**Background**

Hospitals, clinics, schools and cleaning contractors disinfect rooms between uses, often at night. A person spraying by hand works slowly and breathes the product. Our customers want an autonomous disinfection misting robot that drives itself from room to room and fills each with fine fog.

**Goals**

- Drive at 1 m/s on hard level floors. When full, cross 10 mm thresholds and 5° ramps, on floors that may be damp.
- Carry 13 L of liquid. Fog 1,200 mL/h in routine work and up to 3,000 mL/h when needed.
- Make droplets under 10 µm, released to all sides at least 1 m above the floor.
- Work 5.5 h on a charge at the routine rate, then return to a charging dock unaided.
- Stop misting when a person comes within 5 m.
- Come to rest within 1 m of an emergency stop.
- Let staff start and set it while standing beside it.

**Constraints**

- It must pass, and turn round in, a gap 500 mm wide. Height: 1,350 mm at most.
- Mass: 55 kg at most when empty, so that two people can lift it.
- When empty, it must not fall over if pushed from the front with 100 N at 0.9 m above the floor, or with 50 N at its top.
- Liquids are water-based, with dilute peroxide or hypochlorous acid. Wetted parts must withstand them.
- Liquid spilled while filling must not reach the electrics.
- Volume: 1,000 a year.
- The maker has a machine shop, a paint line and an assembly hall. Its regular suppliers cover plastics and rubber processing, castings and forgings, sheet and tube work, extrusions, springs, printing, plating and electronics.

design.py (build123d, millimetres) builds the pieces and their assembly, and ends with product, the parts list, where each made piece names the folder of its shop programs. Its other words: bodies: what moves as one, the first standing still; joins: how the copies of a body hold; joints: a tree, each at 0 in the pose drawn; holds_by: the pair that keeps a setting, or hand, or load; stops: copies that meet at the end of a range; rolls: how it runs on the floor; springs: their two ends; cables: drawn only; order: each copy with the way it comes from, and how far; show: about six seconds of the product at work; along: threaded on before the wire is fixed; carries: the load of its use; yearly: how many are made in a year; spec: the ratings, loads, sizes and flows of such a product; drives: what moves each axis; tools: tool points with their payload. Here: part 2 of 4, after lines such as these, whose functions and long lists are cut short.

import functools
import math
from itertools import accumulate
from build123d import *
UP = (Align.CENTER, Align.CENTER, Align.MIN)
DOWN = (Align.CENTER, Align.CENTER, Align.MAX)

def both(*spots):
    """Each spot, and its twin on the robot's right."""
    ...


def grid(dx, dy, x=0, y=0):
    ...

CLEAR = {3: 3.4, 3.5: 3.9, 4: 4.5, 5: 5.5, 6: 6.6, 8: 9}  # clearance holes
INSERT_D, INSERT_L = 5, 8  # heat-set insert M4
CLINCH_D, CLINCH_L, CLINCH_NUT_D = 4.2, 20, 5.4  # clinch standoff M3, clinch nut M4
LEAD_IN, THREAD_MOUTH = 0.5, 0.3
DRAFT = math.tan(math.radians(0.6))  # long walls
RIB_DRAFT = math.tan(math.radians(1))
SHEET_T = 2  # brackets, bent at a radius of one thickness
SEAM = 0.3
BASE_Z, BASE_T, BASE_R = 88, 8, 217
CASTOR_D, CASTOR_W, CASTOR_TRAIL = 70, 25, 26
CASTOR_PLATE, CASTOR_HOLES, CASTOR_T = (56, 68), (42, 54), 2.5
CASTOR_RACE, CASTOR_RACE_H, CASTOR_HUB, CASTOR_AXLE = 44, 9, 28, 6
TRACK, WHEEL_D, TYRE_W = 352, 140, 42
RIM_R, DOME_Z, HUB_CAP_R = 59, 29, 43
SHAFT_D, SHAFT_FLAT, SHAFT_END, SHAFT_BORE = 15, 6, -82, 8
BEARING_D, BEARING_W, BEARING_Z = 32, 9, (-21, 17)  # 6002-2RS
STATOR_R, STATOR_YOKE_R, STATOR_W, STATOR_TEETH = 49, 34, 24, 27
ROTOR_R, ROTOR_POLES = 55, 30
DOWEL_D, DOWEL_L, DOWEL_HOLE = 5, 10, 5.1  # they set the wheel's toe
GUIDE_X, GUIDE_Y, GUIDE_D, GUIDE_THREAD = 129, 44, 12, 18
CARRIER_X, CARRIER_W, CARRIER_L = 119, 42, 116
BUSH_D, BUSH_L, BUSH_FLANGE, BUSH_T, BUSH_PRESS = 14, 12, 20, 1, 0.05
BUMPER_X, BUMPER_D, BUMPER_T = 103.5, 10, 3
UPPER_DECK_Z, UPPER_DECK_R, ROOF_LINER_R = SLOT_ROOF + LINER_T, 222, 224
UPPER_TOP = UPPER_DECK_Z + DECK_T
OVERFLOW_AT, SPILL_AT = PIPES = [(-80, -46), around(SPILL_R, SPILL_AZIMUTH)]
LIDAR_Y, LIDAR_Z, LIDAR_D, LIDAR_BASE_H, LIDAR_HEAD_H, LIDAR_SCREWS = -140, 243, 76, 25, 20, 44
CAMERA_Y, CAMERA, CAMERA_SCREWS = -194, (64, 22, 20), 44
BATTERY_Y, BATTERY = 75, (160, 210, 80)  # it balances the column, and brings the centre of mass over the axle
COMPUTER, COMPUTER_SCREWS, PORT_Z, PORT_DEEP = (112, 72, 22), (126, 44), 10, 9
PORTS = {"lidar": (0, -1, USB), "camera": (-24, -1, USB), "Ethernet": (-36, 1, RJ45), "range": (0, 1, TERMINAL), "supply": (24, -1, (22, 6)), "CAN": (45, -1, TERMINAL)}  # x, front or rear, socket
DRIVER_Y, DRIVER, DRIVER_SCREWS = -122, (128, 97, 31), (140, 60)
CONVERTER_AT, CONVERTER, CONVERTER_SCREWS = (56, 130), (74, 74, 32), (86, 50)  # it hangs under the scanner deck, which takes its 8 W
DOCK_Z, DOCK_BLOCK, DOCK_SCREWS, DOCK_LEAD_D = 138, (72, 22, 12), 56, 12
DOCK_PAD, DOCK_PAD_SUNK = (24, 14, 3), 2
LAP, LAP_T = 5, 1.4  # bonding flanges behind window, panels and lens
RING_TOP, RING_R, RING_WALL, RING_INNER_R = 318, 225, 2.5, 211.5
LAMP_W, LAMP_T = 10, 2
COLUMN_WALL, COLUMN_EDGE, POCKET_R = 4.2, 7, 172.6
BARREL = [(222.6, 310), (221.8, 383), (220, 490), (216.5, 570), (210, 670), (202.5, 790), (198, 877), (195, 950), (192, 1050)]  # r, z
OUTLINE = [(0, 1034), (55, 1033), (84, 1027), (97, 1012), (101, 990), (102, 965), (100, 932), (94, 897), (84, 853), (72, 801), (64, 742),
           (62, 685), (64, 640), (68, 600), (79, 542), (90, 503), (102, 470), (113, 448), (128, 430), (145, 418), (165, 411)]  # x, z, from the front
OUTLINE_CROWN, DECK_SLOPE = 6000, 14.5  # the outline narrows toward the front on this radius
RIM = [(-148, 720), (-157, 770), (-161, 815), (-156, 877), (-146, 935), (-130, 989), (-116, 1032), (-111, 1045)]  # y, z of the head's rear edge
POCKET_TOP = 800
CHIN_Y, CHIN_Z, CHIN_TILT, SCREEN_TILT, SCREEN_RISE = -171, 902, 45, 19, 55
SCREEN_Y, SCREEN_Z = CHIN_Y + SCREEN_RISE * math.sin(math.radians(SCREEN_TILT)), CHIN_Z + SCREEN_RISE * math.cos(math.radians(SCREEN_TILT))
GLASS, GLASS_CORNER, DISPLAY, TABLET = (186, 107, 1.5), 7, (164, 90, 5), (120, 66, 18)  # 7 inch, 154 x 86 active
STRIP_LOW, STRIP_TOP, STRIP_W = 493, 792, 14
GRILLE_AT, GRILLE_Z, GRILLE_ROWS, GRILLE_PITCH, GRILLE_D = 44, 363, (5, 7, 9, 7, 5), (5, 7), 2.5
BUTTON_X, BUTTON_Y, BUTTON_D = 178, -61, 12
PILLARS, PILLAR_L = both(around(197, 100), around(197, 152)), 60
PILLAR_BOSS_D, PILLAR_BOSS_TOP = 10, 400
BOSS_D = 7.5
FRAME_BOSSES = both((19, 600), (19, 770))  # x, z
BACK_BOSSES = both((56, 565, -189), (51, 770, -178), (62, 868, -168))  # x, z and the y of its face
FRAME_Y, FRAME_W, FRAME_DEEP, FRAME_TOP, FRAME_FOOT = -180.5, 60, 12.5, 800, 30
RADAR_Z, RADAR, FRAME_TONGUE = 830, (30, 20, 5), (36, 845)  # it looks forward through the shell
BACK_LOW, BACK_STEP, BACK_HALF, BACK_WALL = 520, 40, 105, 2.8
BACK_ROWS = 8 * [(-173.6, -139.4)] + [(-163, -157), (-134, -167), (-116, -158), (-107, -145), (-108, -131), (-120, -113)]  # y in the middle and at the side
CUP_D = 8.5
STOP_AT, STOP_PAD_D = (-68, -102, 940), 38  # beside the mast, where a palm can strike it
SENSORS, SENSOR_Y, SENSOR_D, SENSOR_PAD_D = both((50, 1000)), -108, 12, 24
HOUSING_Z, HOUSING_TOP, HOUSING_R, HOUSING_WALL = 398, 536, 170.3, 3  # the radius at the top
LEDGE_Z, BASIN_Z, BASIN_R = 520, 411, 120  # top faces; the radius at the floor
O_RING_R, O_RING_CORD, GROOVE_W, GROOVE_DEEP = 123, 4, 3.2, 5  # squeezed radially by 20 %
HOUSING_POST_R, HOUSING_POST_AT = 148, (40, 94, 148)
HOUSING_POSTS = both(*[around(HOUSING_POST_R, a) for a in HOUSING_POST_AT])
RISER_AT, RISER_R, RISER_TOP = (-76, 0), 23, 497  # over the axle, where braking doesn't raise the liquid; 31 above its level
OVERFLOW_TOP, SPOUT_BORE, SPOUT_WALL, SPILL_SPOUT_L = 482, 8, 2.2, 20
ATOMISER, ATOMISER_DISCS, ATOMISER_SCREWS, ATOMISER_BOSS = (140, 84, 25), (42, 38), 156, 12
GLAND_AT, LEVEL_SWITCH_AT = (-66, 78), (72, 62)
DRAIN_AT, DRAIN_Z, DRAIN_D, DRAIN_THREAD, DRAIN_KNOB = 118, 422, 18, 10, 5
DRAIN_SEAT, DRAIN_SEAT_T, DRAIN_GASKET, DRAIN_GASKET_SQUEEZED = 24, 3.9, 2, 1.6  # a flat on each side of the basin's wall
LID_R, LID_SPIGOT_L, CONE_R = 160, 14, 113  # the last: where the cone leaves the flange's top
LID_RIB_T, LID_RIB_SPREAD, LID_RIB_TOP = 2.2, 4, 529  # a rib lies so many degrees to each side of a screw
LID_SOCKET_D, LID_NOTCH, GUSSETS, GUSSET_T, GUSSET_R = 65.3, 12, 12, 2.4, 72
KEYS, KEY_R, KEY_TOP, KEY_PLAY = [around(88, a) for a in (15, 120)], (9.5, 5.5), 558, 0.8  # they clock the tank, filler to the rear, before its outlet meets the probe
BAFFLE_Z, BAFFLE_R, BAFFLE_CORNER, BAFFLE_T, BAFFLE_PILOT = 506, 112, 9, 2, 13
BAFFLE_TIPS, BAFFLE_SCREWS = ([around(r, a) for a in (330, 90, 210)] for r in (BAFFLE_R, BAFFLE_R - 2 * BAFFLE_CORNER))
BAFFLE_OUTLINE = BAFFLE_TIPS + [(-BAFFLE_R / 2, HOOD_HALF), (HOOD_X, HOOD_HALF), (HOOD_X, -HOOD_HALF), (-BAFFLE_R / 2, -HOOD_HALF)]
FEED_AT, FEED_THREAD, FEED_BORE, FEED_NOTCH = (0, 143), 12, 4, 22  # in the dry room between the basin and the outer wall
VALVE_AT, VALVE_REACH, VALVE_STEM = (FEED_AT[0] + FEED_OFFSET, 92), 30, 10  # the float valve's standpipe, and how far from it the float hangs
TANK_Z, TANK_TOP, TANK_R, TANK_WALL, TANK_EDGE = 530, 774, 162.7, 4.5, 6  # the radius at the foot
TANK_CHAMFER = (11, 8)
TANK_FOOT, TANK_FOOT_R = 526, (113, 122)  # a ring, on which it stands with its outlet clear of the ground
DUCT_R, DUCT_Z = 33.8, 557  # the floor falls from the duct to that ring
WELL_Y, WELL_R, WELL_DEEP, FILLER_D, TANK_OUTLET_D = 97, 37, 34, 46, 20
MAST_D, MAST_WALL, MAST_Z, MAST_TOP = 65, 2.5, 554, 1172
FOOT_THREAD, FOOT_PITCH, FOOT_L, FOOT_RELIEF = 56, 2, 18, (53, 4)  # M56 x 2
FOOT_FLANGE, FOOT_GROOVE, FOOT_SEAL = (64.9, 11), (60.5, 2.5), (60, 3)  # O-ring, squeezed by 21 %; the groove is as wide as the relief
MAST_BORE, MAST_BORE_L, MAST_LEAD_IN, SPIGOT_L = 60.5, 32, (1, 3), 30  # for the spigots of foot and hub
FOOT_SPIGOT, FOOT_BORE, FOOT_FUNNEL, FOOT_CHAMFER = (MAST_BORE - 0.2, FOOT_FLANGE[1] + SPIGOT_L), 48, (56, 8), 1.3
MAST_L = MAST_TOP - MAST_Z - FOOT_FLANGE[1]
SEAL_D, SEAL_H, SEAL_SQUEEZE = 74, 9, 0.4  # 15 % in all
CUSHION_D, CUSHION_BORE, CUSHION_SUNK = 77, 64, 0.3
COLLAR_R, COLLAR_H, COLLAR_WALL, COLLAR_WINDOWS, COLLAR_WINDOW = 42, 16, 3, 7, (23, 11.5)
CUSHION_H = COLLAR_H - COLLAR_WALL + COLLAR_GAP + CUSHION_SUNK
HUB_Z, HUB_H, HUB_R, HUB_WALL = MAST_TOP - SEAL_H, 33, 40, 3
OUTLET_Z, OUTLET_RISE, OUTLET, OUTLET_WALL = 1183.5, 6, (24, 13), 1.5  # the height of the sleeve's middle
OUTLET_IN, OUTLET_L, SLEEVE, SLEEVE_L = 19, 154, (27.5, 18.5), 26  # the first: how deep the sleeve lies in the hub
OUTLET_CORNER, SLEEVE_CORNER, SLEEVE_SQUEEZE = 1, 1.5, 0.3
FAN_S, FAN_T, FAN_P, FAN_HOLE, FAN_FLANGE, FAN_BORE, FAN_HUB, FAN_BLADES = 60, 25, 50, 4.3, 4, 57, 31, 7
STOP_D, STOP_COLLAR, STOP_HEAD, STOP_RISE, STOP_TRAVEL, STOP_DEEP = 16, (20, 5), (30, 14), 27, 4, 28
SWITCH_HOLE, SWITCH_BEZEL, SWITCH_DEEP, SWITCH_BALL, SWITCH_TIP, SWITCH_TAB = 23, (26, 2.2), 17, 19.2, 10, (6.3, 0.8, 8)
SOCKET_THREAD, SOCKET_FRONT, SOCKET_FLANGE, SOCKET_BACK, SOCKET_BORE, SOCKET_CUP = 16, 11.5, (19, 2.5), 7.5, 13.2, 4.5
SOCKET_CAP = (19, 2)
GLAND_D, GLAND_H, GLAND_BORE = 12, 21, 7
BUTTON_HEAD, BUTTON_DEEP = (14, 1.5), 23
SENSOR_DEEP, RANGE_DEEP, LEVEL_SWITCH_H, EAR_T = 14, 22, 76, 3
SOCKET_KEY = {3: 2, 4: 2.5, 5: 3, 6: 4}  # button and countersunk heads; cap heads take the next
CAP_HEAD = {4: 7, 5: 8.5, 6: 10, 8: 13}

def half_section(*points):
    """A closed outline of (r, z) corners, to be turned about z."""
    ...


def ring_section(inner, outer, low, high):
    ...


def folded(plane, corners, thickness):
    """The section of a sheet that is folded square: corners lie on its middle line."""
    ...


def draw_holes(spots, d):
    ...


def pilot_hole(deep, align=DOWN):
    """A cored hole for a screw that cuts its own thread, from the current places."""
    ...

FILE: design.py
# ---- Column


def column_outline(inset, y=0, deck_only=False):
    """The left half of the column's outline from the front, or of the rear deck's section."""
    slope = math.radians(DECK_SLOPE)
    ways = [0, *(math.atan2(b[1] - a[1], b[0] - a[0]) for a, b in zip(OUTLINE, OUTLINE[2:])), -slope]
    points = [(x + inset * math.sin(way), z - inset * math.cos(way)) for (x, z), way in zip(OUTLINE, ways)]
    steps = [0, *accumulate(math.dist(a, b) for a, b in zip(OUTLINE, OUTLINE[1:]))]
    foot, out = points[-1], RING_R + 15
    far = (out, foot[1] - (out - foot[0]) * math.tan(slope))
    with BuildSketch(Plane.XZ.offset(-y)) as outline:
        with BuildLine():
            if deck_only:
                Polyline((0, foot[1]), foot, far, (out, UPPER_TOP), (0, UPPER_TOP), close=True)
            else:
                add(Edge.make_spline([Vector(*p) for p in points], [Vector(1, 0), Vector(math.cos(slope), -math.sin(slope))], parameters=steps, scale=False))
                Polyline(foot, far, (out, UPPER_TOP), (0, UPPER_TOP), points[0])
        make_face()
    return outline.sketch


@functools.cache
def column_prism(inset):
    """The outline drawn through the robot's front half, widest over the axle."""
    with BuildPart() as prism:
        loft([column_outline(inset + y * y / (2 * OUTLINE_CROWN), y) for y in (-RING_R - 15, 0, RING_R + 15)])
        split(bisect_by=Plane.XZ)
    return prism.part


@functools.cache
def barrel(inset):
    with BuildPart() as body:
        with BuildSketch(Plane.XZ):
            with BuildLine():
                foot, *rest = [(r - inset, z) for r, z in BARREL]
                side = Spline(*rest)
                Polyline(side @ 1, (0, BARREL[-1][1]), (0, BARREL[0][1]), foot, side @ 0)
            make_face()
        revolve(axis=Axis.Z, revolution_arc=350)
    return body.part.rotate(Axis.Z, -175)


@functools.cache
def column_body(inset=0):
    """The left half of column and rear deck as one solid, that far under the skin."""
    with BuildPart() as body:
        add(column_prism(inset))
        revolve(column_outline(inset, deck_only=True), Axis.Z, 90)
        add(barrel(inset), mode=Mode.INTERSECT)
        on_barrel = lambda p: math.hypot(p.X, p.Y) > POCKET_R + 12 and p.Z > RING_TOP + 20
        fillet([e for e in body.edges() if all(on_barrel(e @ t) for t in (0, 0.5, 1)) and (e @ 0.5).X > 1 and abs((e @ 0.5).Y) > 1], COLUMN_EDGE - inset)
        chin, lean = math.radians(CHIN_TILT), math.radians(SCREEN_TILT)
        deep = inset / math.cos((chin - lean) / 2)
        y, z = CHIN_Y + deep * math.cos((chin + lean) / 2), CHIN_Z - deep * math.sin((chin + lean) / 2)
        with BuildSketch(Plane.YZ):  # the screen's face, and the chin below it
            Polygon((y, z), (y + 150 * math.tan(lean), z + 150), (-2 * RING_R, z + 150), (-2 * RING_R, z - 60), (y - 60 * math.tan(chin), z - 60), align=None)
        extrude(amount=RING_R, both=True, mode=Mode.SUBTRACT)
    return body.part


@functools.cache
def tank_pocket(grow=0):
    """The room for the tank, and all that lies behind the head."""
    with BuildPart() as pocket:
        with Locations((0, 0, RING_TOP)):
            Cylinder(POCKET_R + grow, POCKET_TOP - RING_TOP, rotation=(0, 0, 180), align=UP)
        with BuildSketch(Plane.YZ):
            with BuildLine():
                rim = Spline(*[(y - grow, z) for y, z in RIM])
                Polyline(rim @ 1, (RIM[-1][0] - grow, HUB_Z), (POCKET_R / 2, HUB_Z), (POCKET_R / 2, RIM[0][1]), rim @ 0)
            make_face()
        extrude(amount=2 * RING_R, both=True)
    return pocket.part


def facing(x, y, z):
    """A place whose z points to the rear, with its y down."""
    return Pos(x, y, z) * Rot(-90, 0, 0)


def radial(azimuth, r, z):
    """A place whose z points away from the robot's axis, with its y up."""
    return Rot(0, 0, azimuth) * Pos(0, -r, z) * Rot(90, 0, 0)


def barrel_r(z):
    (r0, z0), (r1, z1) = next((a, b) for a, b in zip(BARREL, BARREL[1:]) if z <= b[1])
    return r0 + (r1 - r0) * (z - z0) / (z1 - z0)


def strip_outline(grow=0):
    with BuildSketch(Plane.XZ) as outline:
        with Locations((0, (STRIP_LOW + STRIP_TOP) / 2)):
            SlotOverall(STRIP_TOP - STRIP_LOW + 2 * grow, STRIP_W + 2 * grow, rotation=90)
    return outline.sketch


GRILLE = [(side * (GRILLE_AT + math.degrees((k - (n - 1) / 2) * GRILLE_PITCH[0] / barrel_r(GRILLE_Z))), GRILLE_Z + (row - 2) * GRILLE_PITCH[1])
          for side in (1, -1) for row, n in enumerate(GRILLE_ROWS) for k in range(n)]  # azimuth, z
BUTTON_Z = OUTLINE[-1][1] - (BUTTON_X - OUTLINE[-1][0]) * math.tan(math.radians(DECK_SLOPE)) - BUTTON_Y ** 2 / (2 * OUTLINE_CROWN) / math.cos(math.radians(DECK_SLOPE))
BUTTON = Pos(BUTTON_X, BUTTON_Y, BUTTON_Z) * Rot(0, DECK_SLOPE, 0) * Rot(-math.degrees(BUTTON_Y / OUTLINE_CROWN), 0, 0)
FRAME_FRONT = FRAME_Y - SHEET_T


def column_half():
    """The left half of the column shell as it is moulded."""
    with BuildPart() as half:
        add(column_body())
        add(column_body(COLUMN_WALL), mode=Mode.SUBTRACT)
        add(tank_pocket(), mode=Mode.SUBTRACT)
        split(bisect_by=Plane.XY.offset(RING_TOP))
        extrude(strip_outline(SEAM), RING_R, dir=(0, -1, 0), mode=Mode.SUBTRACT)
        with BuildSketch(Plane.XZ.offset(-SCREEN_Y)):
            with Locations((0, SCREEN_Z - 0.5)):
                RectangleRounded(DISPLAY[0] + 2, DISPLAY[1] * math.cos(math.radians(SCREEN_TILT)) + 3, 1)
        extrude(amount=21, both=True, mode=Mode.SUBTRACT)
        for x, z, y in [(x, z, FRAME_FRONT) for x, z in FRAME_BOSSES] + BACK_BOSSES:
            if x > 0:
                long = math.sqrt((barrel_r(z) - COLUMN_WALL) ** 2 - x * x) + y
                with Locations(facing(x, y, z)):
                    Cone(BOSS_D / 2 + (long + 2) * DRAFT, BOSS_D / 2, long + 2, align=DOWN)
                    pilot_hole(long - 1)
        high = PILLAR_BOSS_TOP - UPPER_TOP - PILLAR_L
        with Locations(*[(x, y, UPPER_TOP + PILLAR_L) for x, y in PILLARS if x > 0]):
            Cone(PILLAR_BOSS_D / 2, PILLAR_BOSS_D / 2 + high * DRAFT, high + 0.7, align=UP)
            Cylinder(INSERT_D / 2, INSERT_L + 1, align=UP, mode=Mode.SUBTRACT)
            Cone(INSERT_D / 2 - 0.1, INSERT_D / 2 - 0.5, high - 1.5, align=UP, mode=Mode.SUBTRACT)
    return half.part


def make_column_shell():
    with BuildPart() as shell:
        add(column_half())
        with Locations(*[radial(azimuth, barrel_r(z), z) for azimuth, z in GRILLE if azimuth > 0]):
            Cylinder(GRILLE_D / 2, 3 * COLUMN_WALL, mode=Mode.SUBTRACT)
        mirror(about=Plane.YZ)
        with Locations(BUTTON):
            Cylinder(BUTTON_D / 2 + 0.1, 3 * COLUMN_WALL, mode=Mode.SUBTRACT)
    return shell.part


def make_strip_lens():
    start = barrel_r(STRIP_TOP) - 2 * COLUMN_WALL
    with BuildPart() as flange:
        extrude(strip_outline(LAP), RING_R, dir=(0, -1, 0))
        add(barrel(COLUMN_WALL), mode=Mode.INTERSECT)
    with BuildPart() as hollow:
        extrude(Pos(0, -start, 0) * strip_outline(-2.3), RING_R - start, dir=(0, -1, 0), taper=1)
        add(barrel(2.5), mode=Mode.INTERSECT)
    with BuildPart() as lens:
        extrude(Pos(0, -start, 0) * strip_outline(0.2), RING_R - start, dir=(0, -1, 0), taper=1)
        add(barrel(0), mode=Mode.INTERSECT)
        add(flange.part)
        add(barrel(COLUMN_WALL + LAP_T), mode=Mode.SUBTRACT)
        add(hollow.part, mode=Mode.SUBTRACT)
    return lens.part


@functools.cache
def back_body(inset):
    """All that lies in front of the back cover's skin, that far under it, with its pads and screw cups."""
    with BuildPart() as body:
        for k, (middle, side) in enumerate(BACK_ROWS):
            with BuildSketch(Plane.XY.offset(BACK_LOW + k * BACK_STEP)):
                with BuildLine():
                    skin = Bezier((-BACK_HALF, side - inset), (0, 2 * middle - side - inset), (BACK_HALF, side - inset))
                    Polyline(skin @ 1, (BACK_HALF, -RING_R), (-BACK_HALF, -RING_R), skin @ 0)
                make_face()
        loft()
        for x, y, z, d in [(*STOP_AT, STOP_PAD_D)] + [(x, SENSOR_Y, z, SENSOR_PAD_D) for x, z in SENSORS]:
            with Locations(facing(x, y - inset, z)):
                Cone(d / 2 - inset + 2, d / 2 - inset, 45, align=DOWN)
        for x, z, y in BACK_BOSSES:  # screw cups
            for rise in (0, 15, 30):
                with BuildSketch(Plane(facing(x, y + BACK_WALL - inset + rise, z))):
                    Circle(CUP_D / 2 + 0.7 * inset + rise * RIB_DRAFT)
            loft(mode=Mode.SUBTRACT)
    return body.part


def make_back_cover():
    with BuildPart() as edge:
        add(column_prism(COLUMN_WALL + 2 * SEAM))
        mirror(about=Plane.YZ)
        split(bisect_by=Plane.XY.offset(BACK_LOW + 2))
    with BuildPart() as cover:
        add(back_body(0))
        add(back_body(BACK_WALL), mode=Mode.SUBTRACT)
        add(edge.part, mode=Mode.INTERSECT)
        for x, y, z, d in [(*STOP_AT, STOP_D + 0.2)] + [(x, SENSOR_Y, z, SENSOR_D + 0.2) for x, z in SENSORS] + [(x, y, z, CLEAR[3.5]) for x, z, y in BACK_BOSSES]:
            with Locations(facing(x, y, z)):
                Cylinder(d / 2, 3 * BACK_WALL, mode=Mode.SUBTRACT)
    return cover.part


# ---- Mist path


FLOOR_LOW = BASIN_Z - HOUSING_WALL
ATOMISER_SPOTS = [(0, side * ATOMISER_SCREWS / 2) for side in (1, -1)]
BLOWER_SPOTS = grid(FAN_P, FAN_P, *RISER_AT)
basin_r = lambda z: BASIN_R + (z - BASIN_Z) * RIB_DRAFT
housing_r = lambda z: HOUSING_R + (HOUSING_TOP - z) * DRAFT
DRAIN_SEAT_R = basin_r(DRAIN_Z) + HOUSING_WALL + 0.2
DRAIN = radial(DRAIN_AT, DRAIN_SEAT_R, DRAIN_Z) * Rot(math.degrees(RIB_DRAFT), 0, 0)  # square to the basin's wall
DRAIN_HOLES = [(housing_r(DRAIN_Z) - DRAIN_SEAT_R, DRAIN_D + 0.5), (0, DRAIN_THREAD + 0.2)]  # from the seat, d
SPOUT_R = SPOUT_BORE / 2 + SPOUT_WALL + (OVERFLOW_TOP - FLOOR_LOW) * DRAFT  # the overflow's, at the basin's floor


def make_housing(drilled=True):
    """An outer wall round a sunken basin. The blower feeds the riser, and the overflow's lip lies 15 under that one's mouth. A spout drains the rim."""
    w, under, groove = HOUSING_WALL, LEDGE_Z - HOUSING_WALL, LEDGE_Z - GROOVE_DEEP
    seat = O_RING_R + GROOVE_W / 2
    with BuildPart() as housing:
        revolve(half_section((0, BASIN_Z), (BASIN_R - 3, BASIN_Z), (basin_r(BASIN_Z + 3), BASIN_Z + 3), (basin_r(groove), groove), (seat - 0.05, groove), (seat, LEDGE_Z - LEAD_IN), (seat + LEAD_IN, LEDGE_Z),
                             (HOUSING_R - w, LEDGE_Z), (HOUSING_R - w + 0.5, HOUSING_TOP), (HOUSING_R, HOUSING_TOP), (housing_r(HOUSING_Z), HOUSING_Z), (housing_r(HOUSING_Z) - w, HOUSING_Z),
                             (housing_r(under) - w, under), (seat + w, under), (seat + w - 0.1, groove - 0.5), (basin_r(groove) + w, groove - w - 0.5), (basin_r(BASIN_Z) + w, BASIN_Z + 1.5),
                             (BASIN_R - 1.5, FLOOR_LOW), (0, FLOOR_LOW)), Axis.Z)
        fillet(housing.edges().filter_by(GeomType.CIRCLE).group_by(Axis.Z)[-1], 1)
        rise = RISER_TOP - FLOOR_LOW
        with Locations((*RISER_AT, FLOOR_LOW)):
            Cone(RISER_R + 2.5 + rise * RIB_DRAFT, RISER_R + 2.5, rise, align=UP)
            Cone(RISER_R + rise * RIB_DRAFT, RISER_R, rise, align=UP, mode=Mode.SUBTRACT)
            Cone(FAN_BORE / 2 + 2, FAN_BORE / 2 + 2.2, FLOOR_LOW - HOUSING_Z, align=DOWN)
            Cone(FAN_BORE / 2, FAN_BORE / 2 - 0.2, FLOOR_LOW - HOUSING_Z, align=DOWN, mode=Mode.SUBTRACT)
        bore, spout = SPOUT_BORE / 2, SPOUT_BORE / 2 + SPOUT_WALL
        with Locations((*OVERFLOW_AT, FLOOR_LOW)):
            Cone(SPOUT_R, spout, OVERFLOW_TOP - FLOOR_LOW, align=UP)
            Cone(SPOUT_R - 0.1, SPOUT_R, FLOOR_LOW - HOUSING_Z, align=DOWN)
        with Locations((*SPILL_AT, under)):
            Cone(spout, spout + SPILL_SPOUT_L * DRAFT, SPILL_SPOUT_L, align=DOWN)
        for at, top, long in ((OVERFLOW_AT, OVERFLOW_TOP, OVERFLOW_TOP - HOUSING_Z), (SPILL_AT, LEDGE_Z, SPILL_SPOUT_L + w)):
            with Locations((*at, top)):
                Cone(bore + long * DRAFT, bore, long, align=DOWN, mode=Mode.SUBTRACT)
        with BuildSketch(Plane(DRAIN)):  # the cock's outer seat runs up to the ledge, to leave the mould
            with Locations((0, BASIN_Z + 1.6 - DRAIN_Z)):
                Rectangle(DRAIN_SEAT, groove - BASIN_Z - 3.5, align=(Align.CENTER, Align.MIN))
        extrude(amount=-w / 2)
        with BuildSketch(Plane(DRAIN).offset(-DRAIN_SEAT_T)):
            Rectangle(DRAIN_SEAT, DRAIN_SEAT)
        extrude(amount=w / 2)
        with Locations(*[(x, y, HOUSING_Z) for x, y in BLOWER_SPOTS]):
            Cone(BOSS_D / 2 - 0.2, BOSS_D / 2, FLOOR_LOW - HOUSING_Z, align=UP)
            pilot_hole(FLOOR_LOW - HOUSING_Z, UP)
        with Locations(*[(x, y, BASIN_Z + ATOMISER_BOSS) for x, y in ATOMISER_SPOTS]):
            Cone(BOSS_D / 2 + 0.2, BOSS_D / 2, ATOMISER_BOSS, align=DOWN)
            pilot_hole(ATOMISER_BOSS)
        for spots, z, d in ((HOUSING_POSTS, LEDGE_Z, CLEAR[5]), ([FEED_AT], LEDGE_Z, FEED_THREAD + 0.2), ([GLAND_AT], BASIN_Z, GLAND_D + 0.2), ([LEVEL_SWITCH_AT, VALVE_AT], BASIN_Z, VALVE_STEM + 0.2)):
            with Locations(*[(x, y, z) for x, y in spots]):
                Cylinder(d / 2, w, align=DOWN, mode=Mode.SUBTRACT)
        if drilled:
            for out, d in DRAIN_HOLES:
                with Locations(DRAIN * Pos(0, 0, out)):
                    Cylinder(d / 2, 10, mode=Mode.SUBTRACT)
    return housing.part


LID_TOP, LID_MOUTH = LEDGE_Z + HOUSING_WALL, MAST_Z + FOOT_FLANGE[1]
NECK_R, CONE_TOP = LID_SOCKET_D / 2 + HOUSING_WALL + 0.2, MAST_Z + 1
cone_z = lambda r, under=0: LID_TOP + (CONE_R - r) * (CONE_TOP - LID_TOP) / (CONE_R - NECK_R) - under  # the cone's top, or so far under it
key_r = lambda z: KEY_R[0] - (z - LID_TOP) * (KEY_R[0] - KEY_R[1]) / (KEY_TOP - LID_TOP)


def fin(corners, thickness, root, tip):
    """A rib in the plane XZ that has its thickness at the height root, and tapers toward the height tip."""
    half = thickness / 2 - abs(tip - root) * DRAFT
    with BuildPart() as rib:
        extrude(half_section(*corners), thickness, both=True)
        with BuildSketch(Plane.YZ):
            Polygon((thickness / 2, root), (half, tip), (-half, tip), (-thickness / 2, root), align=None)
        extrude(amount=LID_R, mode=Mode.INTERSECT)
    return rib.part


def lid_rib():
    """It carries the mast's pull from the cone to a screw, and the tank's foot stands on it."""
    mid, step = LEDGE_Z + HOUSING_WALL / 2, TANK_FOOT_R[1] + 2
    return fin([(CONE_R - 12, TANK_FOOT), (step, TANK_FOOT), (step + 4, LID_RIB_TOP), (HOUSING_POST_R + 4, LID_RIB_TOP), (LID_R - 1, mid), (CONE_R, mid)], LID_RIB_T, LEDGE_Z, TANK_Z)


def neck_gusset():
    """Under the cone, it braces the threaded neck."""
    r, shelf, half = (FOOT_THREAD + HOUSING_WALL) / 2, MAST_Z - HOUSING_WALL / 2, HOUSING_WALL / 2
    return fin([(r, MAST_Z - FOOT_L), (r, shelf), (NECK_R + 2, shelf), (GUSSET_R, cone_z(GUSSET_R, half))], GUSSET_T, MAST_Z, LEDGE_Z)


def key_body(inset=0):
    """A key that far under its skin, down to the flange."""
    with BuildPart() as key:
        with Locations((0, 0, LEDGE_Z)):
            Cone(key_r(LEDGE_Z) - inset, key_r(KEY_TOP - inset) - inset, KEY_TOP - inset - LEDGE_Z, align=UP)
        if not inset:
            fillet(key.edges().sort_by(Axis.Z)[-1], 3)
    return key.part


def make_lid():
    """Its spigot seals the basin, and the mast screws into its neck. The cone gathers the fog, and takes the mast's leverage out to six screws without bending."""
    w, thread, socket, mouth, neck = HOUSING_WALL, FOOT_THREAD / 2, LID_SOCKET_D / 2, LID_MOUTH, MAST_Z - FOOT_L
    spigot, tip, thick = O_RING_R - GROOVE_W / 2, LEDGE_Z - LID_SPIGOT_L, HOUSING_WALL + 0.4
    with BuildPart() as lid:
        with Locations(*KEYS):
            add(key_body())
        revolve(half_section((0, tip), (CONE_R, tip), (CONE_R, cone_z(CONE_R, w / 2)), (0, cone_z(0, w / 2))), Axis.Z, mode=Mode.SUBTRACT)
        revolve(half_section((LID_R, LEDGE_Z), (LID_R, LID_TOP), (CONE_R, LID_TOP), (NECK_R, CONE_TOP), (socket + w, mouth), (socket + 0.9, mouth), (socket, mouth - 2.5), (socket - 0.08, MAST_Z),
                             (thread + LEAD_IN, MAST_Z), (thread, MAST_Z - LEAD_IN), (thread, neck), (thread + w - 0.2, neck), (thread + w, MAST_Z - w),
                             (NECK_R + 1.5, cone_z(NECK_R + 1.5, thick)), (CONE_R - 1, LEDGE_Z), (spigot - w + 0.3, LEDGE_Z), (spigot - w + 0.5, tip), (spigot - 1.2, tip), (spigot - 0.11, tip + 4),
                             (spigot, LEDGE_Z)), Axis.Z)
        add([lid_rib().rotate(Axis.Z, side * a + off - 90) for a in HOUSING_POST_AT for side in (1, -1) for off in (LID_RIB_SPREAD, -LID_RIB_SPREAD)])
        with PolarLocations(0, GUSSETS):
            add(neck_gusset())
        high = cone_z(math.hypot(*BAFFLE_SCREWS[0]), w) - BAFFLE_Z
        with Locations(*[(x, y, BAFFLE_Z) for x, y in BAFFLE_SCREWS]):
            Cone(BOSS_D / 2 - 0.5, BOSS_D / 2 - 0.2, high + 1.3, align=UP)
            pilot_hole(BAFFLE_PILOT, UP)
        with Locations(*KEYS):
            add(key_body(w), mode=Mode.SUBTRACT)
        with BuildSketch(Plane.XY.offset(LEDGE_Z)):  # over the rim's spout, and round the probe
            for at, wide in ((SPILL_AT, LID_NOTCH), (FEED_AT, FEED_NOTCH)):
                with Locations(Location(at, math.degrees(math.atan2(at[1], at[0]))) * Pos(wide, 0)):
                    SlotCenterToCenter(2 * wide, wide)
        extrude(amount=w, mode=Mode.SUBTRACT)
        with Locations(*HOUSING_POSTS):
            Hole(CLEAR[5] / 2, depth=HUB_Z)
    return lid.part


def make_baffle():
    with BuildPart() as baffle:
        with BuildSketch() as outline:
            Polygon(*BAFFLE_OUTLINE, align=None)
            fillet(outline.vertices(), BAFFLE_CORNER)
            draw_holes(BAFFLE_SCREWS, CLEAR[3.5])
        extrude(amount=BAFFLE_T)
    return baffle.part


def tank_body(inset=0):
    """The tank as one solid, that far under its skin: a ring round the mast, with a well for the filler and two dimples for the lid's keys."""
    shoulder = TANK_TOP - TANK_CHAMFER[1]
    top_r = TANK_R - (shoulder - TANK_Z) * DRAFT
    with BuildPart() as body:
        with BuildSketch(Plane.XZ) as section:
            Polygon((TANK_FOOT_R[0], TANK_FOOT), (TANK_FOOT_R[1], TANK_FOOT), (TANK_FOOT_R[1] + TANK_Z - TANK_FOOT, TANK_Z), (TANK_R, TANK_Z), (top_r, shoulder), (top_r - TANK_CHAMFER[0], TANK_TOP),
                    (DUCT_R, TANK_TOP), (DUCT_R + (TANK_TOP - DUCT_Z) * RIB_DRAFT, DUCT_Z), align=None)
            fillet(section.vertices(), TANK_EDGE)
            if inset:
                offset(amount=-inset)
        revolve(axis=Axis.Z)
        with Locations((0, WELL_Y, TANK_TOP - WELL_DEEP - inset)):
            Cone(WELL_R + inset, WELL_R + inset + 2, WELL_DEEP + 5, align=UP, mode=Mode.SUBTRACT)
        deep = KEY_TOP + 3 + inset
        with Locations(*[(x, y, TANK_FOOT) for x, y in KEYS]):
            Cone(key_r(TANK_FOOT) + KEY_PLAY + inset, key_r(deep) + KEY_PLAY + inset, deep - TANK_FOOT, align=UP, mode=Mode.SUBTRACT)
        for at, r, floor, mouth in [((0, WELL_Y), WELL_R + 3, 0, -1)] + [(key, KEY_R[0] + 1, -1, 0) for key in KEYS]:
            on_rim = lambda e: e.geom_type != GeomType.LINE and all(math.dist(tuple(e @ t)[:2], at) < r + inset for t in (0, 0.3, 0.6))
            fillet(body.edges().filter_by(on_rim).group_by(Axis.Z, tol_digits=-1)[mouth], TANK_EDGE - inset)
            fillet(body.edges().filter_by(on_rim).sort_by(Axis.Z)[floor], TANK_EDGE - 2 + inset)
    return body.part


TANK_HOLES = [((0, WELL_Y, TANK_TOP - WELL_DEEP), FILLER_D), ((*FEED_AT, TANK_Z), TANK_OUTLET_D)]


def make_tank():
    """Holds 13 L up to the foot of the strainer."""
    with BuildPart() as tank:
        add(tank_body())
        add(tank_body(TANK_WALL), mode=Mode.SUBTRACT)
        for at, d in TANK_HOLES:
            with Locations(at):
                Cylinder(d / 2, 3 * TANK_WALL, mode=Mode.SUBTRACT)
    return tank.part


def make_mast():
    """Both ends are bored for a spigot, and tapered to enter the hub's seal."""
    r, (ease, long) = MAST_D / 2, MAST_LEAD_IN
    end = [(r - MAST_WALL, MAST_BORE_L + 0.5), (MAST_BORE / 2, MAST_BORE_L), (MAST_BORE / 2, 0), (r - ease, 0), (r, long)]
    with BuildPart() as mast:
        revolve(half_section(*end, *[(x, MAST_L - z) for x, z in end[::-1]]), Axis.Z)
    return mast.part

def make_mast_foot():
    """Cemented into the mast. It screws into the lid until its flange seats; its O-ring is greased, so a hand turns it with about 1.5 N m."""
    thread, bore, (spigot, top), (relief, wide), (funnel, deep) = FOOT_THREAD / 2, FOOT_BORE / 2, FOOT_SPIGOT, FOOT_RELIEF, FOOT_FUNNEL
    (flange, high), (root, land) = FOOT_FLANGE, FOOT_GROOVE
    with BuildPart() as foot:
        revolve(half_section((bore, -FOOT_L), (thread - FOOT_CHAMFER, -FOOT_L), (thread, FOOT_CHAMFER - FOOT_L), (thread, -wide), (relief / 2, -wide), (relief / 2, 0), (flange / 2, 0), (flange / 2, high),
                             (spigot / 2, high), (spigot / 2, top - LEAD_IN), (spigot / 2 - LEAD_IN, top), (funnel / 2, top), (bore, top - deep)), Axis.Z)
        revolve(ring_section(root / 2, flange / 2, land, land + wide), Axis.Z, mode=Mode.SUBTRACT)
    return foot.part


def make_mast_seal():
    """Drawn free; it is fitted with silicone grease."""
    with BuildPart() as seal:
        revolve(ring_section(MAST_D / 2 - SEAL_SQUEEZE, SEAL_D / 2 + SEAL_SQUEEZE, 0, SEAL_H), Axis.Z)
    return seal.part


def make_tank_cushion():
    """Drawn free. It grips the mast lightly: the collar is slid down onto the tank, whatever that one's height, and clamps nothing."""
    with BuildPart() as cushion:
        revolve(ring_section(CUSHION_BORE / 2, CUSHION_D / 2, 0, CUSHION_H), Axis.Z)
    return cushion.part


def collar_windows():
    with BuildPart() as windows:
        with BuildSketch(*[Plane.YZ.rotated((0, 0, 360 * k / COLLAR_WINDOWS)).offset(MAST_D / 2 + 1) for k in range(COLLAR_WINDOWS)]):
            with Locations((0, COLLAR_WINDOW[1] / 2)):
                Trapezoid(*COLLAR_WINDOW, 88)
        extrude(amount=COLLAR_R / 3)
    return windows.part


def make_collar():
    bore, web, inner = MAST_D / 2 + 0.1, COLLAR_H - COLLAR_WALL, COLLAR_R - COLLAR_WALL
    with BuildPart() as collar:
        revolve(half_section((COLLAR_R, 0), (COLLAR_R - 0.2, web + 0.5), (COLLAR_R - 3, COLLAR_H), (bore, COLLAR_H), (bore, web), (inner - 0.2, web), (inner, 0)), Axis.Z)
        add(collar_windows(), mode=Mode.SUBTRACT)
    return collar.part


def socket_place(k):
    """The floor of a sleeve's socket in the hub; z points out of it, and y up."""
    return radial(90 * k, HUB_R - OUTLET_IN, OUTLET_Z - HUB_Z)


OUTLET_LEAN = math.tan(math.radians(OUTLET_RISE))
OUTLET_IN_SLEEVE = Pos(0, (OUTLET[1] * OUTLET_LEAN - SLEEVE_L) / 2 * OUTLET_LEAN, OUTLET[1] / 2 * OUTLET_LEAN) * Rot(-OUTLET_RISE, 0, 0)
HUB_ROOM, HUB_ROOM_CORNER = 2 * (HUB_R - OUTLET_IN - HUB_WALL), 2
HUB_POCKET_R, HUB_POCKET = 33.3, (18, 5)  # they core out the wall between the sockets


def outlet_socket(long=HUB_R):
    """A sleeve's socket, with a shoulder for the tube and a port behind it."""
    with BuildPart() as socket:
        with BuildSketch():
            RectangleRounded(SLEEVE[0] - 0.2, SLEEVE[1] - 0.2, SLEEVE_CORNER)
        extrude(amount=long, taper=-0.6)
        with BuildSketch():
            with Locations((0, OUTLET_IN_SLEEVE.position.Y)):
                RectangleRounded(OUTLET[0] - 2 * OUTLET_WALL, OUTLET[1] - 2 * OUTLET_WALL, OUTLET_CORNER)
        extrude(amount=-5, taper=1)
    return socket.part


def make_hub():
    ceiling, bore, tip = HUB_H - HUB_WALL, SEAL_D / 2, SEAL_H - SPIGOT_L
    outer, inner = lambda z: MAST_BORE / 2 - 0.1 + (z - SEAL_H) * DRAFT, lambda z: MAST_BORE / 2 - 2.5 - (z - tip) * DRAFT
    with BuildPart() as hub:  # the mast's end stops on the floor of the seal's groove; the spigot in it keeps the head from being levered off
        revolve(half_section((HUB_R + 0.1, 0), (HUB_R - 0.3, HUB_H), (0, HUB_H), (0, SEAL_H), (inner(SEAL_H), SEAL_H), (inner(tip), tip), (outer(tip) - 0.8, tip), (outer(tip + 2), tip + 2),
                             (outer(SEAL_H), SEAL_H), (bore - 0.1, SEAL_H), (bore, 1), (bore + 0.6, 0)), Axis.Z)
        fillet(hub.edges().filter_by(GeomType.CIRCLE).group_by(Axis.Z)[-1], 1.5)
        with BuildSketch(Plane.XY.offset(SEAL_H)):
            RectangleRounded(HUB_ROOM, HUB_ROOM, HUB_ROOM_CORNER)
            with PolarLocations(HUB_POCKET_R, 4, start_angle=45):
                SlotOverall(*HUB_POCKET, rotation=90)
        extrude(amount=ceiling - SEAL_H, taper=0.6, mode=Mode.SUBTRACT)
        with Locations(*[socket_place(k) for k in range(4)]):
            add(outlet_socket(), mode=Mode.SUBTRACT)
        on_skin = lambda p: math.hypot(p.X, p.Y) > HUB_R - 0.5 and SEAL_H < p.Z < ceiling + 0.5
        chamfer([e for e in hub.edges() if all(on_skin(e @ t) for t in (0, 0.5, 1)) and e.length < SLEEVE[0] + 2], LEAD_IN)
    return hub.part


def make_outlet_tube():
    with BuildPart() as tube:
        with BuildSketch():
            RectangleRounded(*OUTLET, OUTLET_CORNER)
            Rectangle(OUTLET[0] - 2 * OUTLET_WALL, OUTLET[1] - 2 * OUTLET_WALL, mode=Mode.SUBTRACT)
        extrude(amount=OUTLET_L)
    return tube.part


def make_outlet_sleeve():
    """Its slanted bore gives the tube its rise. Drawn free: hub and tube squeeze it."""
    with BuildPart() as sleeve:
        with BuildSketch():
            RectangleRounded(SLEEVE[0] + SLEEVE_SQUEEZE, SLEEVE[1] + SLEEVE_SQUEEZE, SLEEVE_CORNER)
        extrude(amount=SLEEVE_L)
        with BuildSketch(Plane(OUTLET_IN_SLEEVE)):
            RectangleRounded(OUTLET[0] - 2 * SLEEVE_SQUEEZE, OUTLET[1] - 2 * SLEEVE_SQUEEZE, OUTLET_CORNER)
        extrude(amount=2 * SLEEVE_L, both=True, mode=Mode.SUBTRACT)
    return sleeve.part


# ---- Bought parts


def turned(*points):
    with BuildPart() as part:
        revolve(half_section(*points), Axis.Z)
    return part.part


def sleeve(inner, outer, low, high):
    return turned((inner, low), (outer, low), (outer, high), (inner, high))


def hexagon(across, low, high):
    with BuildPart() as part:
        with BuildSketch(Plane.XY.offset(low)):
            RegularPolygon(across / 2, 6, major_radius=False)
        extrude(amount=high - low)
    return part.part


def panel_nut(d, across, low, high):
    with BuildPart() as nut:
        add(hexagon(across, low, high))
        Hole(d / 2, depth=2 * (abs(low) + abs(high)))
    return nut.part


def screw(d, long, head, key):
    """A socket screw whose head has that outline, from the shank to the top."""
    top = max(z for r, z in head)
    with BuildPart() as part:
        revolve(half_section((0, -long), (0.4 * d, -long), (d / 2, 0.1 * d - long), *head, (0, top)), Axis.Z)
        add(hexagon(key, top - 0.4 * d, top), mode=Mode.SUBTRACT)
    return part.part


def make_cap_screw(d, long):
    r = CAP_HEAD[d] / 2
    return screw(d, long, [(d / 2, 0), (r, 0), (r, 0.9 * d), (r - 0.1 * d, d)], d - 1)


def make_button_screw(d, long):
    r, high = min(1.9 * d, 10.5) / 2, 0.55 * d
    return screw(d, long, [(d / 2, 0), (r, 0), (r, 0.15 * high), (0.85 * r, 0.55 * high), (0.45 * r, high)], SOCKET_KEY[d])


def make_sunk_screw(d, long):
    return screw(d, long, [(d / 2, -0.62 * d), (1.12 * d, 0)], SOCKET_KEY[d])


def make_tapping_screw(long):
    with BuildPart() as part:
        revolve(half_section((0, -long), (0.35, -long), (1.75, 2.8 - long), (1.75, 0), (3.3, 0), (3.3, 1.7), (2.25, 2.9), (0, 2.9)), Axis.Z)
        with Locations((0, 0, 2.9)), PolarLocations(0, 2, angular_range=180):
            Box(3.6, 0.8, 1.5, align=DOWN, mode=Mode.SUBTRACT)
    return part.part


def make_dowel():
    with BuildPart() as dowel:
        Cylinder(DOWEL_D / 2, DOWEL_L, align=UP)
        chamfer(dowel.edges().filter_by(GeomType.CIRCLE), LEAD_IN)
    return dowel.part


def make_washer(bore, outer, thick):
    return sleeve(bore / 2, outer / 2, 0, thick)


def make_clinch_nut():
    return turned((2, -0.9), (CLINCH_NUT_D / 2, -0.9), (CLINCH_NUT_D / 2, 0), (3.95, 0), (3.95, 2), (2, 2))


def make_insert():
    return sleeve(2, INSERT_D / 2, -INSERT_L, 0)


def make_clinch_standoff():
    return sleeve(1.5, CLINCH_D / 2, 0, CLINCH_L)


def make_standoff(d, long, across):
    with BuildPart() as standoff:
        add(hexagon(across, 0, long))
        Cylinder(d / 2, 2 * d, align=DOWN)
        with Locations((0, 0, long)):
            Cylinder(d / 2, 2 * d, align=DOWN, mode=Mode.SUBTRACT)
    return standoff.part


def make_bush():
    bore, seat, low = GUIDE_D / 2 + 0.03, (BUSH_D + BUSH_PRESS) / 2, BUSH_T - BUSH_L
    return turned((bore, low), (seat - LEAD_IN, low), (seat, low + 0.8), (seat, 0), (BUSH_FLANGE / 2, 0), (BUSH_FLANGE / 2, BUSH_T), (bore + 0.3, BUSH_T), (bore, BUSH_T - 0.3))


def make_bumper():
    return turned((0, 0), (BUMPER_D / 2, 0), (BUMPER_D / 2 - 0.8, -BUMPER_T), (0, -BUMPER_T))


def make_grommet(hole, panel):
    r = hole / 2 - 0.1
    bore = r - 0.8
    with BuildPart() as bushing:
        revolve(half_section((bore, -2), (r - 0.3, -2), (r + 0.5, -0.1), (r, -0.1), (r, panel), (r + 2, panel), (r + 2, panel + 1.2), (bore, panel + 1.2)), Axis.Z)
        with Locations((0, 0, panel - 0.2)), PolarLocations(0, 3, angular_range=180):
            Box(3 * r, 1.5, panel + 2, align=DOWN, mode=Mode.SUBTRACT)
    return bushing.part


def make_o_ring(bore, cord):
    with BuildPart() as ring:
        Torus((bore + cord) / 2, cord / 2)
    return ring.part


CASTOR_CROWN = -CASTOR_T - CASTOR_RACE_H
CASTOR_AXLE_AT = Location((-CASTOR_TRAIL, 0, CASTOR_D / 2 - BASE_Z), (90, 0, 0))


def make_castor_plate():
    pin = CASTOR_CROWN - CASTOR_T - 0.2
    with BuildPart() as plate:
        with BuildSketch():
            RectangleRounded(*CASTOR_PLATE, 6)
            draw_holes(grid(*CASTOR_HOLES), CLEAR[6])
        extrude(amount=-CASTOR_T)
        race = -CASTOR_T - 0.45 * CASTOR_RACE_H
        revolve(half_section((0, -CASTOR_T), (0.36 * CASTOR_RACE, -CASTOR_T), (0.46 * CASTOR_RACE, race), (4, race), (4, pin), (6, pin), (4, pin - 2), (0, pin - 2)), Axis.Z)  # upper race and king pin
    return plate.part


def make_castor_fork():
    with BuildPart() as fork:
        side, mid = (CASTOR_HUB + CASTOR_T) / 2, CASTOR_CROWN - CASTOR_T / 2
        extrude(folded(Plane.YZ, [(-side, -BASE_Z), (-side, mid), (side, mid), (side, -BASE_Z)], CASTOR_T), CASTOR_D, both=True)
        with BuildSketch(Plane.XZ):
            with BuildLine():
                x, z = -CASTOR_TRAIL, CASTOR_D / 2 - BASE_Z
                eye = ThreePointArc((x - 9, z), (x - 1, z - 9), (x + 7, z - 6))
                Polyline(eye @ 1, (CASTOR_RACE / 2 - 6, CASTOR_CROWN - 22), (CASTOR_RACE / 2, CASTOR_CROWN - 6), (CASTOR_RACE / 2, CASTOR_CROWN), (-CASTOR_RACE / 2, CASTOR_CROWN), eye @ 0)
            make_face()
        extrude(amount=CASTOR_D, both=True, mode=Mode.INTERSECT)
        with Locations((0, 0, CASTOR_CROWN)):
            Cone(CASTOR_RACE / 2, 0.46 * CASTOR_RACE, CASTOR_RACE_H / 2, align=UP)  # lower race
            Cylinder(4.1, 3 * CASTOR_RACE_H, mode=Mode.SUBTRACT)
        leg = CASTOR_HUB / 2 + CASTOR_T
        with Locations(CASTOR_AXLE_AT):
            Cylinder(CASTOR_AXLE / 2, 2 * leg + 10)
            add([hexagon(10, leg, leg + 4), hexagon(10, -leg - 4, -leg)])
    return fork.part


def make_castor_wheel():
    r, half, hub = CASTOR_D / 2, CASTOR_W / 2, CASTOR_HUB / 2 - 0.2
    side = [(CASTOR_AXLE / 2 + 0.1, hub), (8, hub), (9, half - 4), (r - 12, half - 4), (r - 10, half), (r, half)]
    with BuildPart() as wheel:
        with BuildSketch(Plane.XZ) as section:
            Polygon(*[(x, -z) for x, z in side], *side[::-1], align=None)
            fillet(section.vertices().group_by(Axis.X)[-1], 9)
        revolve(axis=Axis.Z)
    return wheel.part


BEARING_BOSS_R, COVER_Z = BEARING_D / 2 + 4, -TYRE_W / 2 - 3


def make_motor_shaft():
    """Hollow for the lead, with a flat for the clamp."""
    r, (inner, outer) = SHAFT_D / 2, BEARING_Z
    with BuildPart() as shaft:
        revolve(half_section((SHAFT_BORE / 2, SHAFT_END), (r - LEAD_IN, SHAFT_END), (r, SHAFT_END + LEAD_IN), (r, inner + BEARING_W), (r + 2.5, inner + BEARING_W), (r + 2.5, outer), (r, outer),
                             (r, outer + BEARING_W - 0.5), (0, outer + BEARING_W - 0.5), (0, -3), (SHAFT_BORE / 2, -3)), Axis.Z)
        with Locations((0, SHAFT_FLAT + r, SHAFT_END)):
            Box(SHAFT_D, SHAFT_D, CARRIER_W + 6, align=UP, mode=Mode.SUBTRACT)
        with Locations(Pos(0, 0, -6) * Rot(90, 0, 0)):
            Cylinder(3, SHAFT_D, align=UP, mode=Mode.SUBTRACT)
    return shaft.part


TOOTH_W, TOOTH_TIP = 4, 2


def make_motor_stator():
    with BuildPart() as stator:
        with BuildSketch():
            Circle(STATOR_R)
            Circle(STATOR_R - TOOTH_TIP, mode=Mode.SUBTRACT)
            with PolarLocations(STATOR_R - 1, STATOR_TEETH, 180 / STATOR_TEETH):
                Rectangle(6, 2, mode=Mode.SUBTRACT)
            with PolarLocations((STATOR_R + STATOR_YOKE_R - TOOTH_TIP) / 2, STATOR_TEETH):
                Rectangle(STATOR_R - STATOR_YOKE_R, TOOTH_W)
            Circle(STATOR_YOKE_R)
            Circle(STATOR_YOKE_R - 4, mode=Mode.SUBTRACT)
        extrude(amount=STATOR_W / 2, both=True)
        revolve(half_section((SHAFT_D / 2 + 2.5, -2), (STATOR_YOKE_R - 3, -2), (STATOR_YOKE_R - 3, 2), (14, 2), (14, 12), (SHAFT_D / 2 + 2.5, 12)), Axis.Z)
    return stator.part


def make_motor_winding():
    with BuildPart() as coil:
        with BuildSketch(Plane.YZ.offset(STATOR_YOKE_R + 0.5)):
            Rectangle(TOOTH_W + 3.6, STATOR_W + 7)
            Rectangle(TOOTH_W, STATOR_W, mode=Mode.SUBTRACT)
        extrude(amount=STATOR_R - STATOR_YOKE_R - TOOTH_TIP - 1)
    with BuildPart() as winding:
        with PolarLocations(0, STATOR_TEETH):
            add(coil.part)
        revolve(ring_section(STATOR_YOKE_R + 4, STATOR_YOKE_R + 7, -STATOR_W / 2 - 4.5, -STATOR_W / 2 - 3), Axis.Z)  # the phases' links
    return winding.part


def make_motor_rotor():
    """A steel ring with its magnets."""
    with BuildPart() as rotor:
        with BuildSketch():
            Circle(ROTOR_R)
            Circle(ROTOR_R - 3, mode=Mode.SUBTRACT)
            with PolarLocations(STATOR_R + 2.2, ROTOR_POLES):
                Rectangle(3.2, 9)
        extrude(amount=STATOR_W / 2 + 1, both=True)
    return rotor.part


def make_motor_shell():
    half, seat, top = TYRE_W / 2, BEARING_Z[1], BEARING_Z[1] + BEARING_W
    return turned((ROTOR_R, -half), (RIM_R, -half), (RIM_R, half + 0.5), (HUB_CAP_R + 1, DOME_Z), (0, DOME_Z), (0, top + 0.5), (BEARING_D / 2 - 2, top + 0.5), (BEARING_D / 2 - 2, top), (BEARING_D / 2, top),
                  (BEARING_D / 2, seat), (BEARING_BOSS_R, seat), (BEARING_BOSS_R, top), (HUB_CAP_R, top), (ROTOR_R, half - 1))


def make_motor_cover():
    half, seat = TYRE_W / 2, BEARING_Z[0] + BEARING_W
    with BuildPart() as cover:
        revolve(half_section((12, COVER_Z - 3), (BEARING_BOSS_R - 3, COVER_Z - 3), (BEARING_BOSS_R, COVER_Z), (RIM_R, COVER_Z), (RIM_R, -half), (ROTOR_R, -half), (ROTOR_R, 3 - half), (ROTOR_R - 4, 3 - half),
                             (ROTOR_R - 4, -half), (BEARING_BOSS_R, -half), (BEARING_BOSS_R, seat), (BEARING_D / 2, seat), (BEARING_D / 2, -half), (12, -half)), Axis.Z)
        with Locations((0, 0, COVER_Z)), PolarLocations(ROTOR_R + 1, 6):
            Cone(1.8, 2.7, 1.6, align=DOWN)  # screw heads
    return cover.part


def make_motor_seal():
    return sleeve(SHAFT_D / 2 - 0.3, 12.3, COVER_Z - 3, COVER_Z + 2)


def make_bearing_inner_ring():
    return sleeve(SHAFT_D / 2, 10.2, 0, BEARING_W)


def make_bearing_outer_ring():
    return sleeve(10.25, BEARING_D / 2, 0, BEARING_W)


def make_encoder_ring():
    return sleeve(BEARING_BOSS_R, BEARING_BOSS_R + 6, -15, -12)


def make_encoder_board():
    with BuildPart() as board:
        revolve(ring_section(14, STATOR_YOKE_R - 5, -10, -8.4), Axis.Z)
        with Locations((0, 0, -8.4)), PolarLocations(22, 3, 90):
            Cylinder(2.5, 6.4, align=UP)
        with Locations((BEARING_BOSS_R + 3, 0, -10)):
            Box(5, 5, 1, align=DOWN)
    return board.part


def make_tyre():
    with BuildPart() as tyre:
        with BuildSketch(Plane.XZ):
            with Locations((RIM_R, 0)):
                Ellipse(WHEEL_D / 2 - RIM_R, TYRE_W / 2)
                Rectangle(WHEEL_D, TYRE_W + 2, align=(Align.MIN, Align.CENTER), mode=Mode.INTERSECT)
        revolve(axis=Axis.Z)
    return tyre.part


def make_hub_cap():
    return turned((0, DOME_Z), (HUB_CAP_R, DOME_Z), (HUB_CAP_R - 1, DOME_Z + 1.5), (0, DOME_Z + 2))


def rounded_box(size, corner):
    with BuildPart() as box:
        with BuildSketch():
            RectangleRounded(*size[:2], corner)
        extrude(amount=size[2])
    return box.part


def make_lidar_base():
    with BuildPart() as base:
        Cylinder(LIDAR_D / 2, LIDAR_BASE_H, align=UP)
        Cylinder(4, LIDAR_BASE_H + 8, align=UP)
        with Locations(*grid(LIDAR_SCREWS, LIDAR_SCREWS)):
            Cylinder(1.5, 6, align=UP, mode=Mode.SUBTRACT)
    return base.part


def make_lidar_head():
    low = LIDAR_BASE_H + 0.4
    with BuildPart() as head:
        revolve(half_section((4.05, low), (LIDAR_D / 2, low), (LIDAR_D / 2, low + LIDAR_HEAD_H - 2), (LIDAR_D / 2 - 2, low + LIDAR_HEAD_H), (0, low + LIDAR_HEAD_H), (0, low + 8), (4.05, low + 8)), Axis.Z)
        with Locations(*[radial(a, LIDAR_D / 2, low + LIDAR_HEAD_H / 2) for a in (163, 197)]):  # laser and receiver
            Cylinder(5, 6, mode=Mode.SUBTRACT)
    return head.part


def make_camera():
    with BuildPart() as camera:
        add(rounded_box(CAMERA, 3))
        with Locations(*[facing(x, -CAMERA[1] / 2, CAMERA[2] / 2) for x in (-20, -7, 7, 20)]):  # two infrared cameras, their projector and a range sensor
            Cylinder(4, 2, mode=Mode.SUBTRACT)
        with Locations(*both((CAMERA_SCREWS / 2, 0, CAMERA[2]))):
            Cylinder(1.5, 6, align=DOWN, mode=Mode.SUBTRACT)
    return camera.part


def make_battery():
    with BuildPart() as battery:
        Box(*BATTERY, align=UP)
        fillet(battery.edges(), 5)
    return battery.part


def finned_case(size, screws, thread):
    """A case with cooling grooves, on a flange with four holes."""
    with BuildPart() as case:
        add(rounded_box(size, 3))
        with BuildSketch():
            RectangleRounded(screws[0] + 10, size[1], 3)
            draw_holes(grid(*screws), CLEAR[thread])
        extrude(amount=EAR_T)
        with Locations((0, 0, size[2])), GridLocations(0, 6, 1, 5):
            Box(size[0], 3, 6, align=DOWN, mode=Mode.SUBTRACT)
    return case.part


def make_computer():
    """It hangs upside down under the scanner deck, with 40 free in front of each socket."""
    with BuildPart() as computer:
        add(finned_case(COMPUTER, COMPUTER_SCREWS, 3))
        for x, side, (wide, high) in PORTS.values():
            with Locations((x, -side * COMPUTER[1] / 2, PORT_Z)):
                Box(wide, 2 * PORT_DEEP, high, mode=Mode.SUBTRACT)
    return computer.part


def make_coupler(size):
    return rounded_box(size, 2)


def make_motor_driver():
    return finned_case(DRIVER, DRIVER_SCREWS, 4)


def make_converter():
    return finned_case(CONVERTER, CONVERTER_SCREWS, 3)


def make_dock_block():
    with BuildPart() as block:
        add(rounded_box(DOCK_BLOCK, 4))
        with Locations(*both((DOCK_SCREWS / 2, 0))):
            Cylinder(2, DOCK_BLOCK[2] - 4, align=UP, mode=Mode.SUBTRACT)
        with Locations(*both((DOCK_BLOCK[0] / 4, 0, DOCK_BLOCK[2] - DOCK_PAD_SUNK))):
            add(make_dock_contact(), mode=Mode.SUBTRACT)
    return block.part


def make_dock_contact():
    return rounded_box(DOCK_PAD, 2)


def make_switch_body():
    r = SWITCH_HOLE / 2 - 0.15
    with BuildPart() as body:
        Cylinder(SWITCH_BEZEL[0] / 2, SWITCH_BEZEL[1], align=UP)
        fillet(body.edges().group_by(Axis.Z)[-1], 1)
        Cylinder(r, SWITCH_DEEP, align=DOWN)
        for s in (1, -1):  # sprung wings
            extrude(half_section((s * (r - 1), -SHEET_T), (s * (r + 0.15), -SHEET_T), (s * (r + 0.7), -SHEET_T - 0.9), (s * (r - 0.2), 1 - SWITCH_DEEP), (s * (r - 1), 1 - SWITCH_DEEP)), 2.5, both=True)
        Sphere(SWITCH_BALL / 2 + 0.2, mode=Mode.SUBTRACT)
        with Locations((0, 3.5, -SWITCH_DEEP), (0, -3.5, -SWITCH_DEEP)):
            Box(*SWITCH_TAB, align=DOWN)
    return body.part


def make_switch_rocker():
    r = SWITCH_BALL / 2
    with BuildPart() as rocker:
        Sphere(r)
        with Locations(Rot(SWITCH_TIP, 0, 0)):
            for side, align in ((1, Align.MIN), (-1, Align.MAX)):
                with Locations(Location((0, 0, 2), (side * SWITCH_TIP, 0, 0))):
                    Box(3 * r, 3 * r, 2 * r, align=(Align.CENTER, align, Align.MIN), mode=Mode.SUBTRACT)
            with Locations((0, 0, 4)):
                Box(3 * r, 3 * r, r, align=UP, mode=Mode.SUBTRACT)
    return rocker.part


def make_charge_socket():
    r, (flange, thick) = SOCKET_THREAD / 2, SOCKET_FLANGE
    with BuildPart() as socket:
        revolve(half_section((0, -SOCKET_BACK), (r, -SOCKET_BACK), (r, -thick), (flange / 2, -thick), (flange / 2, 0), (r, 0), (r, SOCKET_FRONT), (SOCKET_BORE / 2, SOCKET_FRONT), (SOCKET_BORE / 2, 1), (0, 1)), Axis.Z)
        with Locations(*both((3.8, 0, -SOCKET_BACK - SOCKET_CUP))):
            Cylinder(1, SOCKET_CUP + SOCKET_BACK + SOCKET_FRONT - 2, align=UP)
    return socket.part


def make_socket_cap():
    """It screws on over the pins, as the charger's plug does; its tether is left out"""
    (d, thick), low = SOCKET_CAP, SHEET_T + 3
    return turned((SOCKET_THREAD / 2, low), (d / 2, low), (d / 2, SOCKET_FRONT + thick - 0.5), (d / 2 - 0.5, SOCKET_FRONT + thick), (0, SOCKET_FRONT + thick), (0, SOCKET_FRONT), (SOCKET_THREAD / 2, SOCKET_FRONT))


def make_stop_body():
    collar, high = STOP_COLLAR
    with BuildPart() as body:
        revolve(half_section((0, -9.5), (STOP_D / 2, -9.5), (STOP_D / 2, 0), (collar / 2, 0), (collar / 2, high - 1), (collar / 2 - 1, high), (6.7, high), (6.7, 0), (0, 0)), Axis.Z)
    return body.part


def make_stop_contacts():
    with BuildPart() as contacts:
        with Locations((0, 0, -9.5)):
            Box(17.6, 17.8, STOP_DEEP - 9.5, align=DOWN)
        with Locations(*[(x, y, -STOP_DEEP) for x, y in grid(8.8, 4)]):
            Box(2.8, 0.5, 6, align=DOWN)
    return contacts.part


def make_stop_head():
    d, high = STOP_HEAD
    with BuildPart() as head:
        with Locations((0, 0, STOP_RISE)):
            Cylinder(d / 2, high, align=DOWN)
            fillet(head.edges().group_by(Axis.Z)[-1], high / 2)
            Cylinder(6.6, STOP_RISE - STOP_TRAVEL, align=DOWN)
    return head.part


def make_start_button():
    (d, high), r = BUTTON_HEAD, BUTTON_D / 2
    return turned((0, -BUTTON_DEEP), (r - 3, -BUTTON_DEEP), (r - 1, -18), (r - 1, -12), (r, -12), (r, 0), (d / 2, 0), (d / 2, high - 0.8), (d / 2 - 0.8, high), (4.7, high), (4.6, 1), (4.5, high + 0.3), (0, high + 0.3))


def make_presence_sensor():
    with BuildPart() as sensor:
        Sphere(SENSOR_D / 2 - 0.5)
        Cylinder(SENSOR_D / 2, SENSOR_DEEP, align=DOWN)
        Cylinder(SENSOR_D / 2 + 2, 1.5, align=UP)
    return sensor.part


def make_radar():
    return rounded_box(RADAR, 1)


def make_range_sensor():
    r = SENSOR_D / 2
    return turned((0, -RANGE_DEEP), (r, -RANGE_DEEP), (r, 0), (r + 1.5, 0), (r + 1.5, 2), (r - 1, 2), (r - 1, 1.5), (0, 1.5))


def make_screen_glass():
    return rounded_box(GLASS, GLASS_CORNER)


def make_screen_body():
    with BuildPart() as body:
        Box(*DISPLAY, align=DOWN)
        Box(*TABLET, align=DOWN)
    return body.part


def make_ring_lamp():
    low, high = 4, 4 + LAMP_W
    wall = lambda z: RING_INNER_R + (RING_TOP - UPPER_DECK_Z) * DRAFT * z / (RING_TOP - RING_WALL - UPPER_TOP)
    return turned((wall(low), low), (wall(low) + LAMP_T, low), (wall(high) + LAMP_T, high), (wall(high), high))


def make_strip_lamp():
    return rounded_box((LAMP_W, STRIP_TOP - STRIP_LOW, LAMP_T), 1)
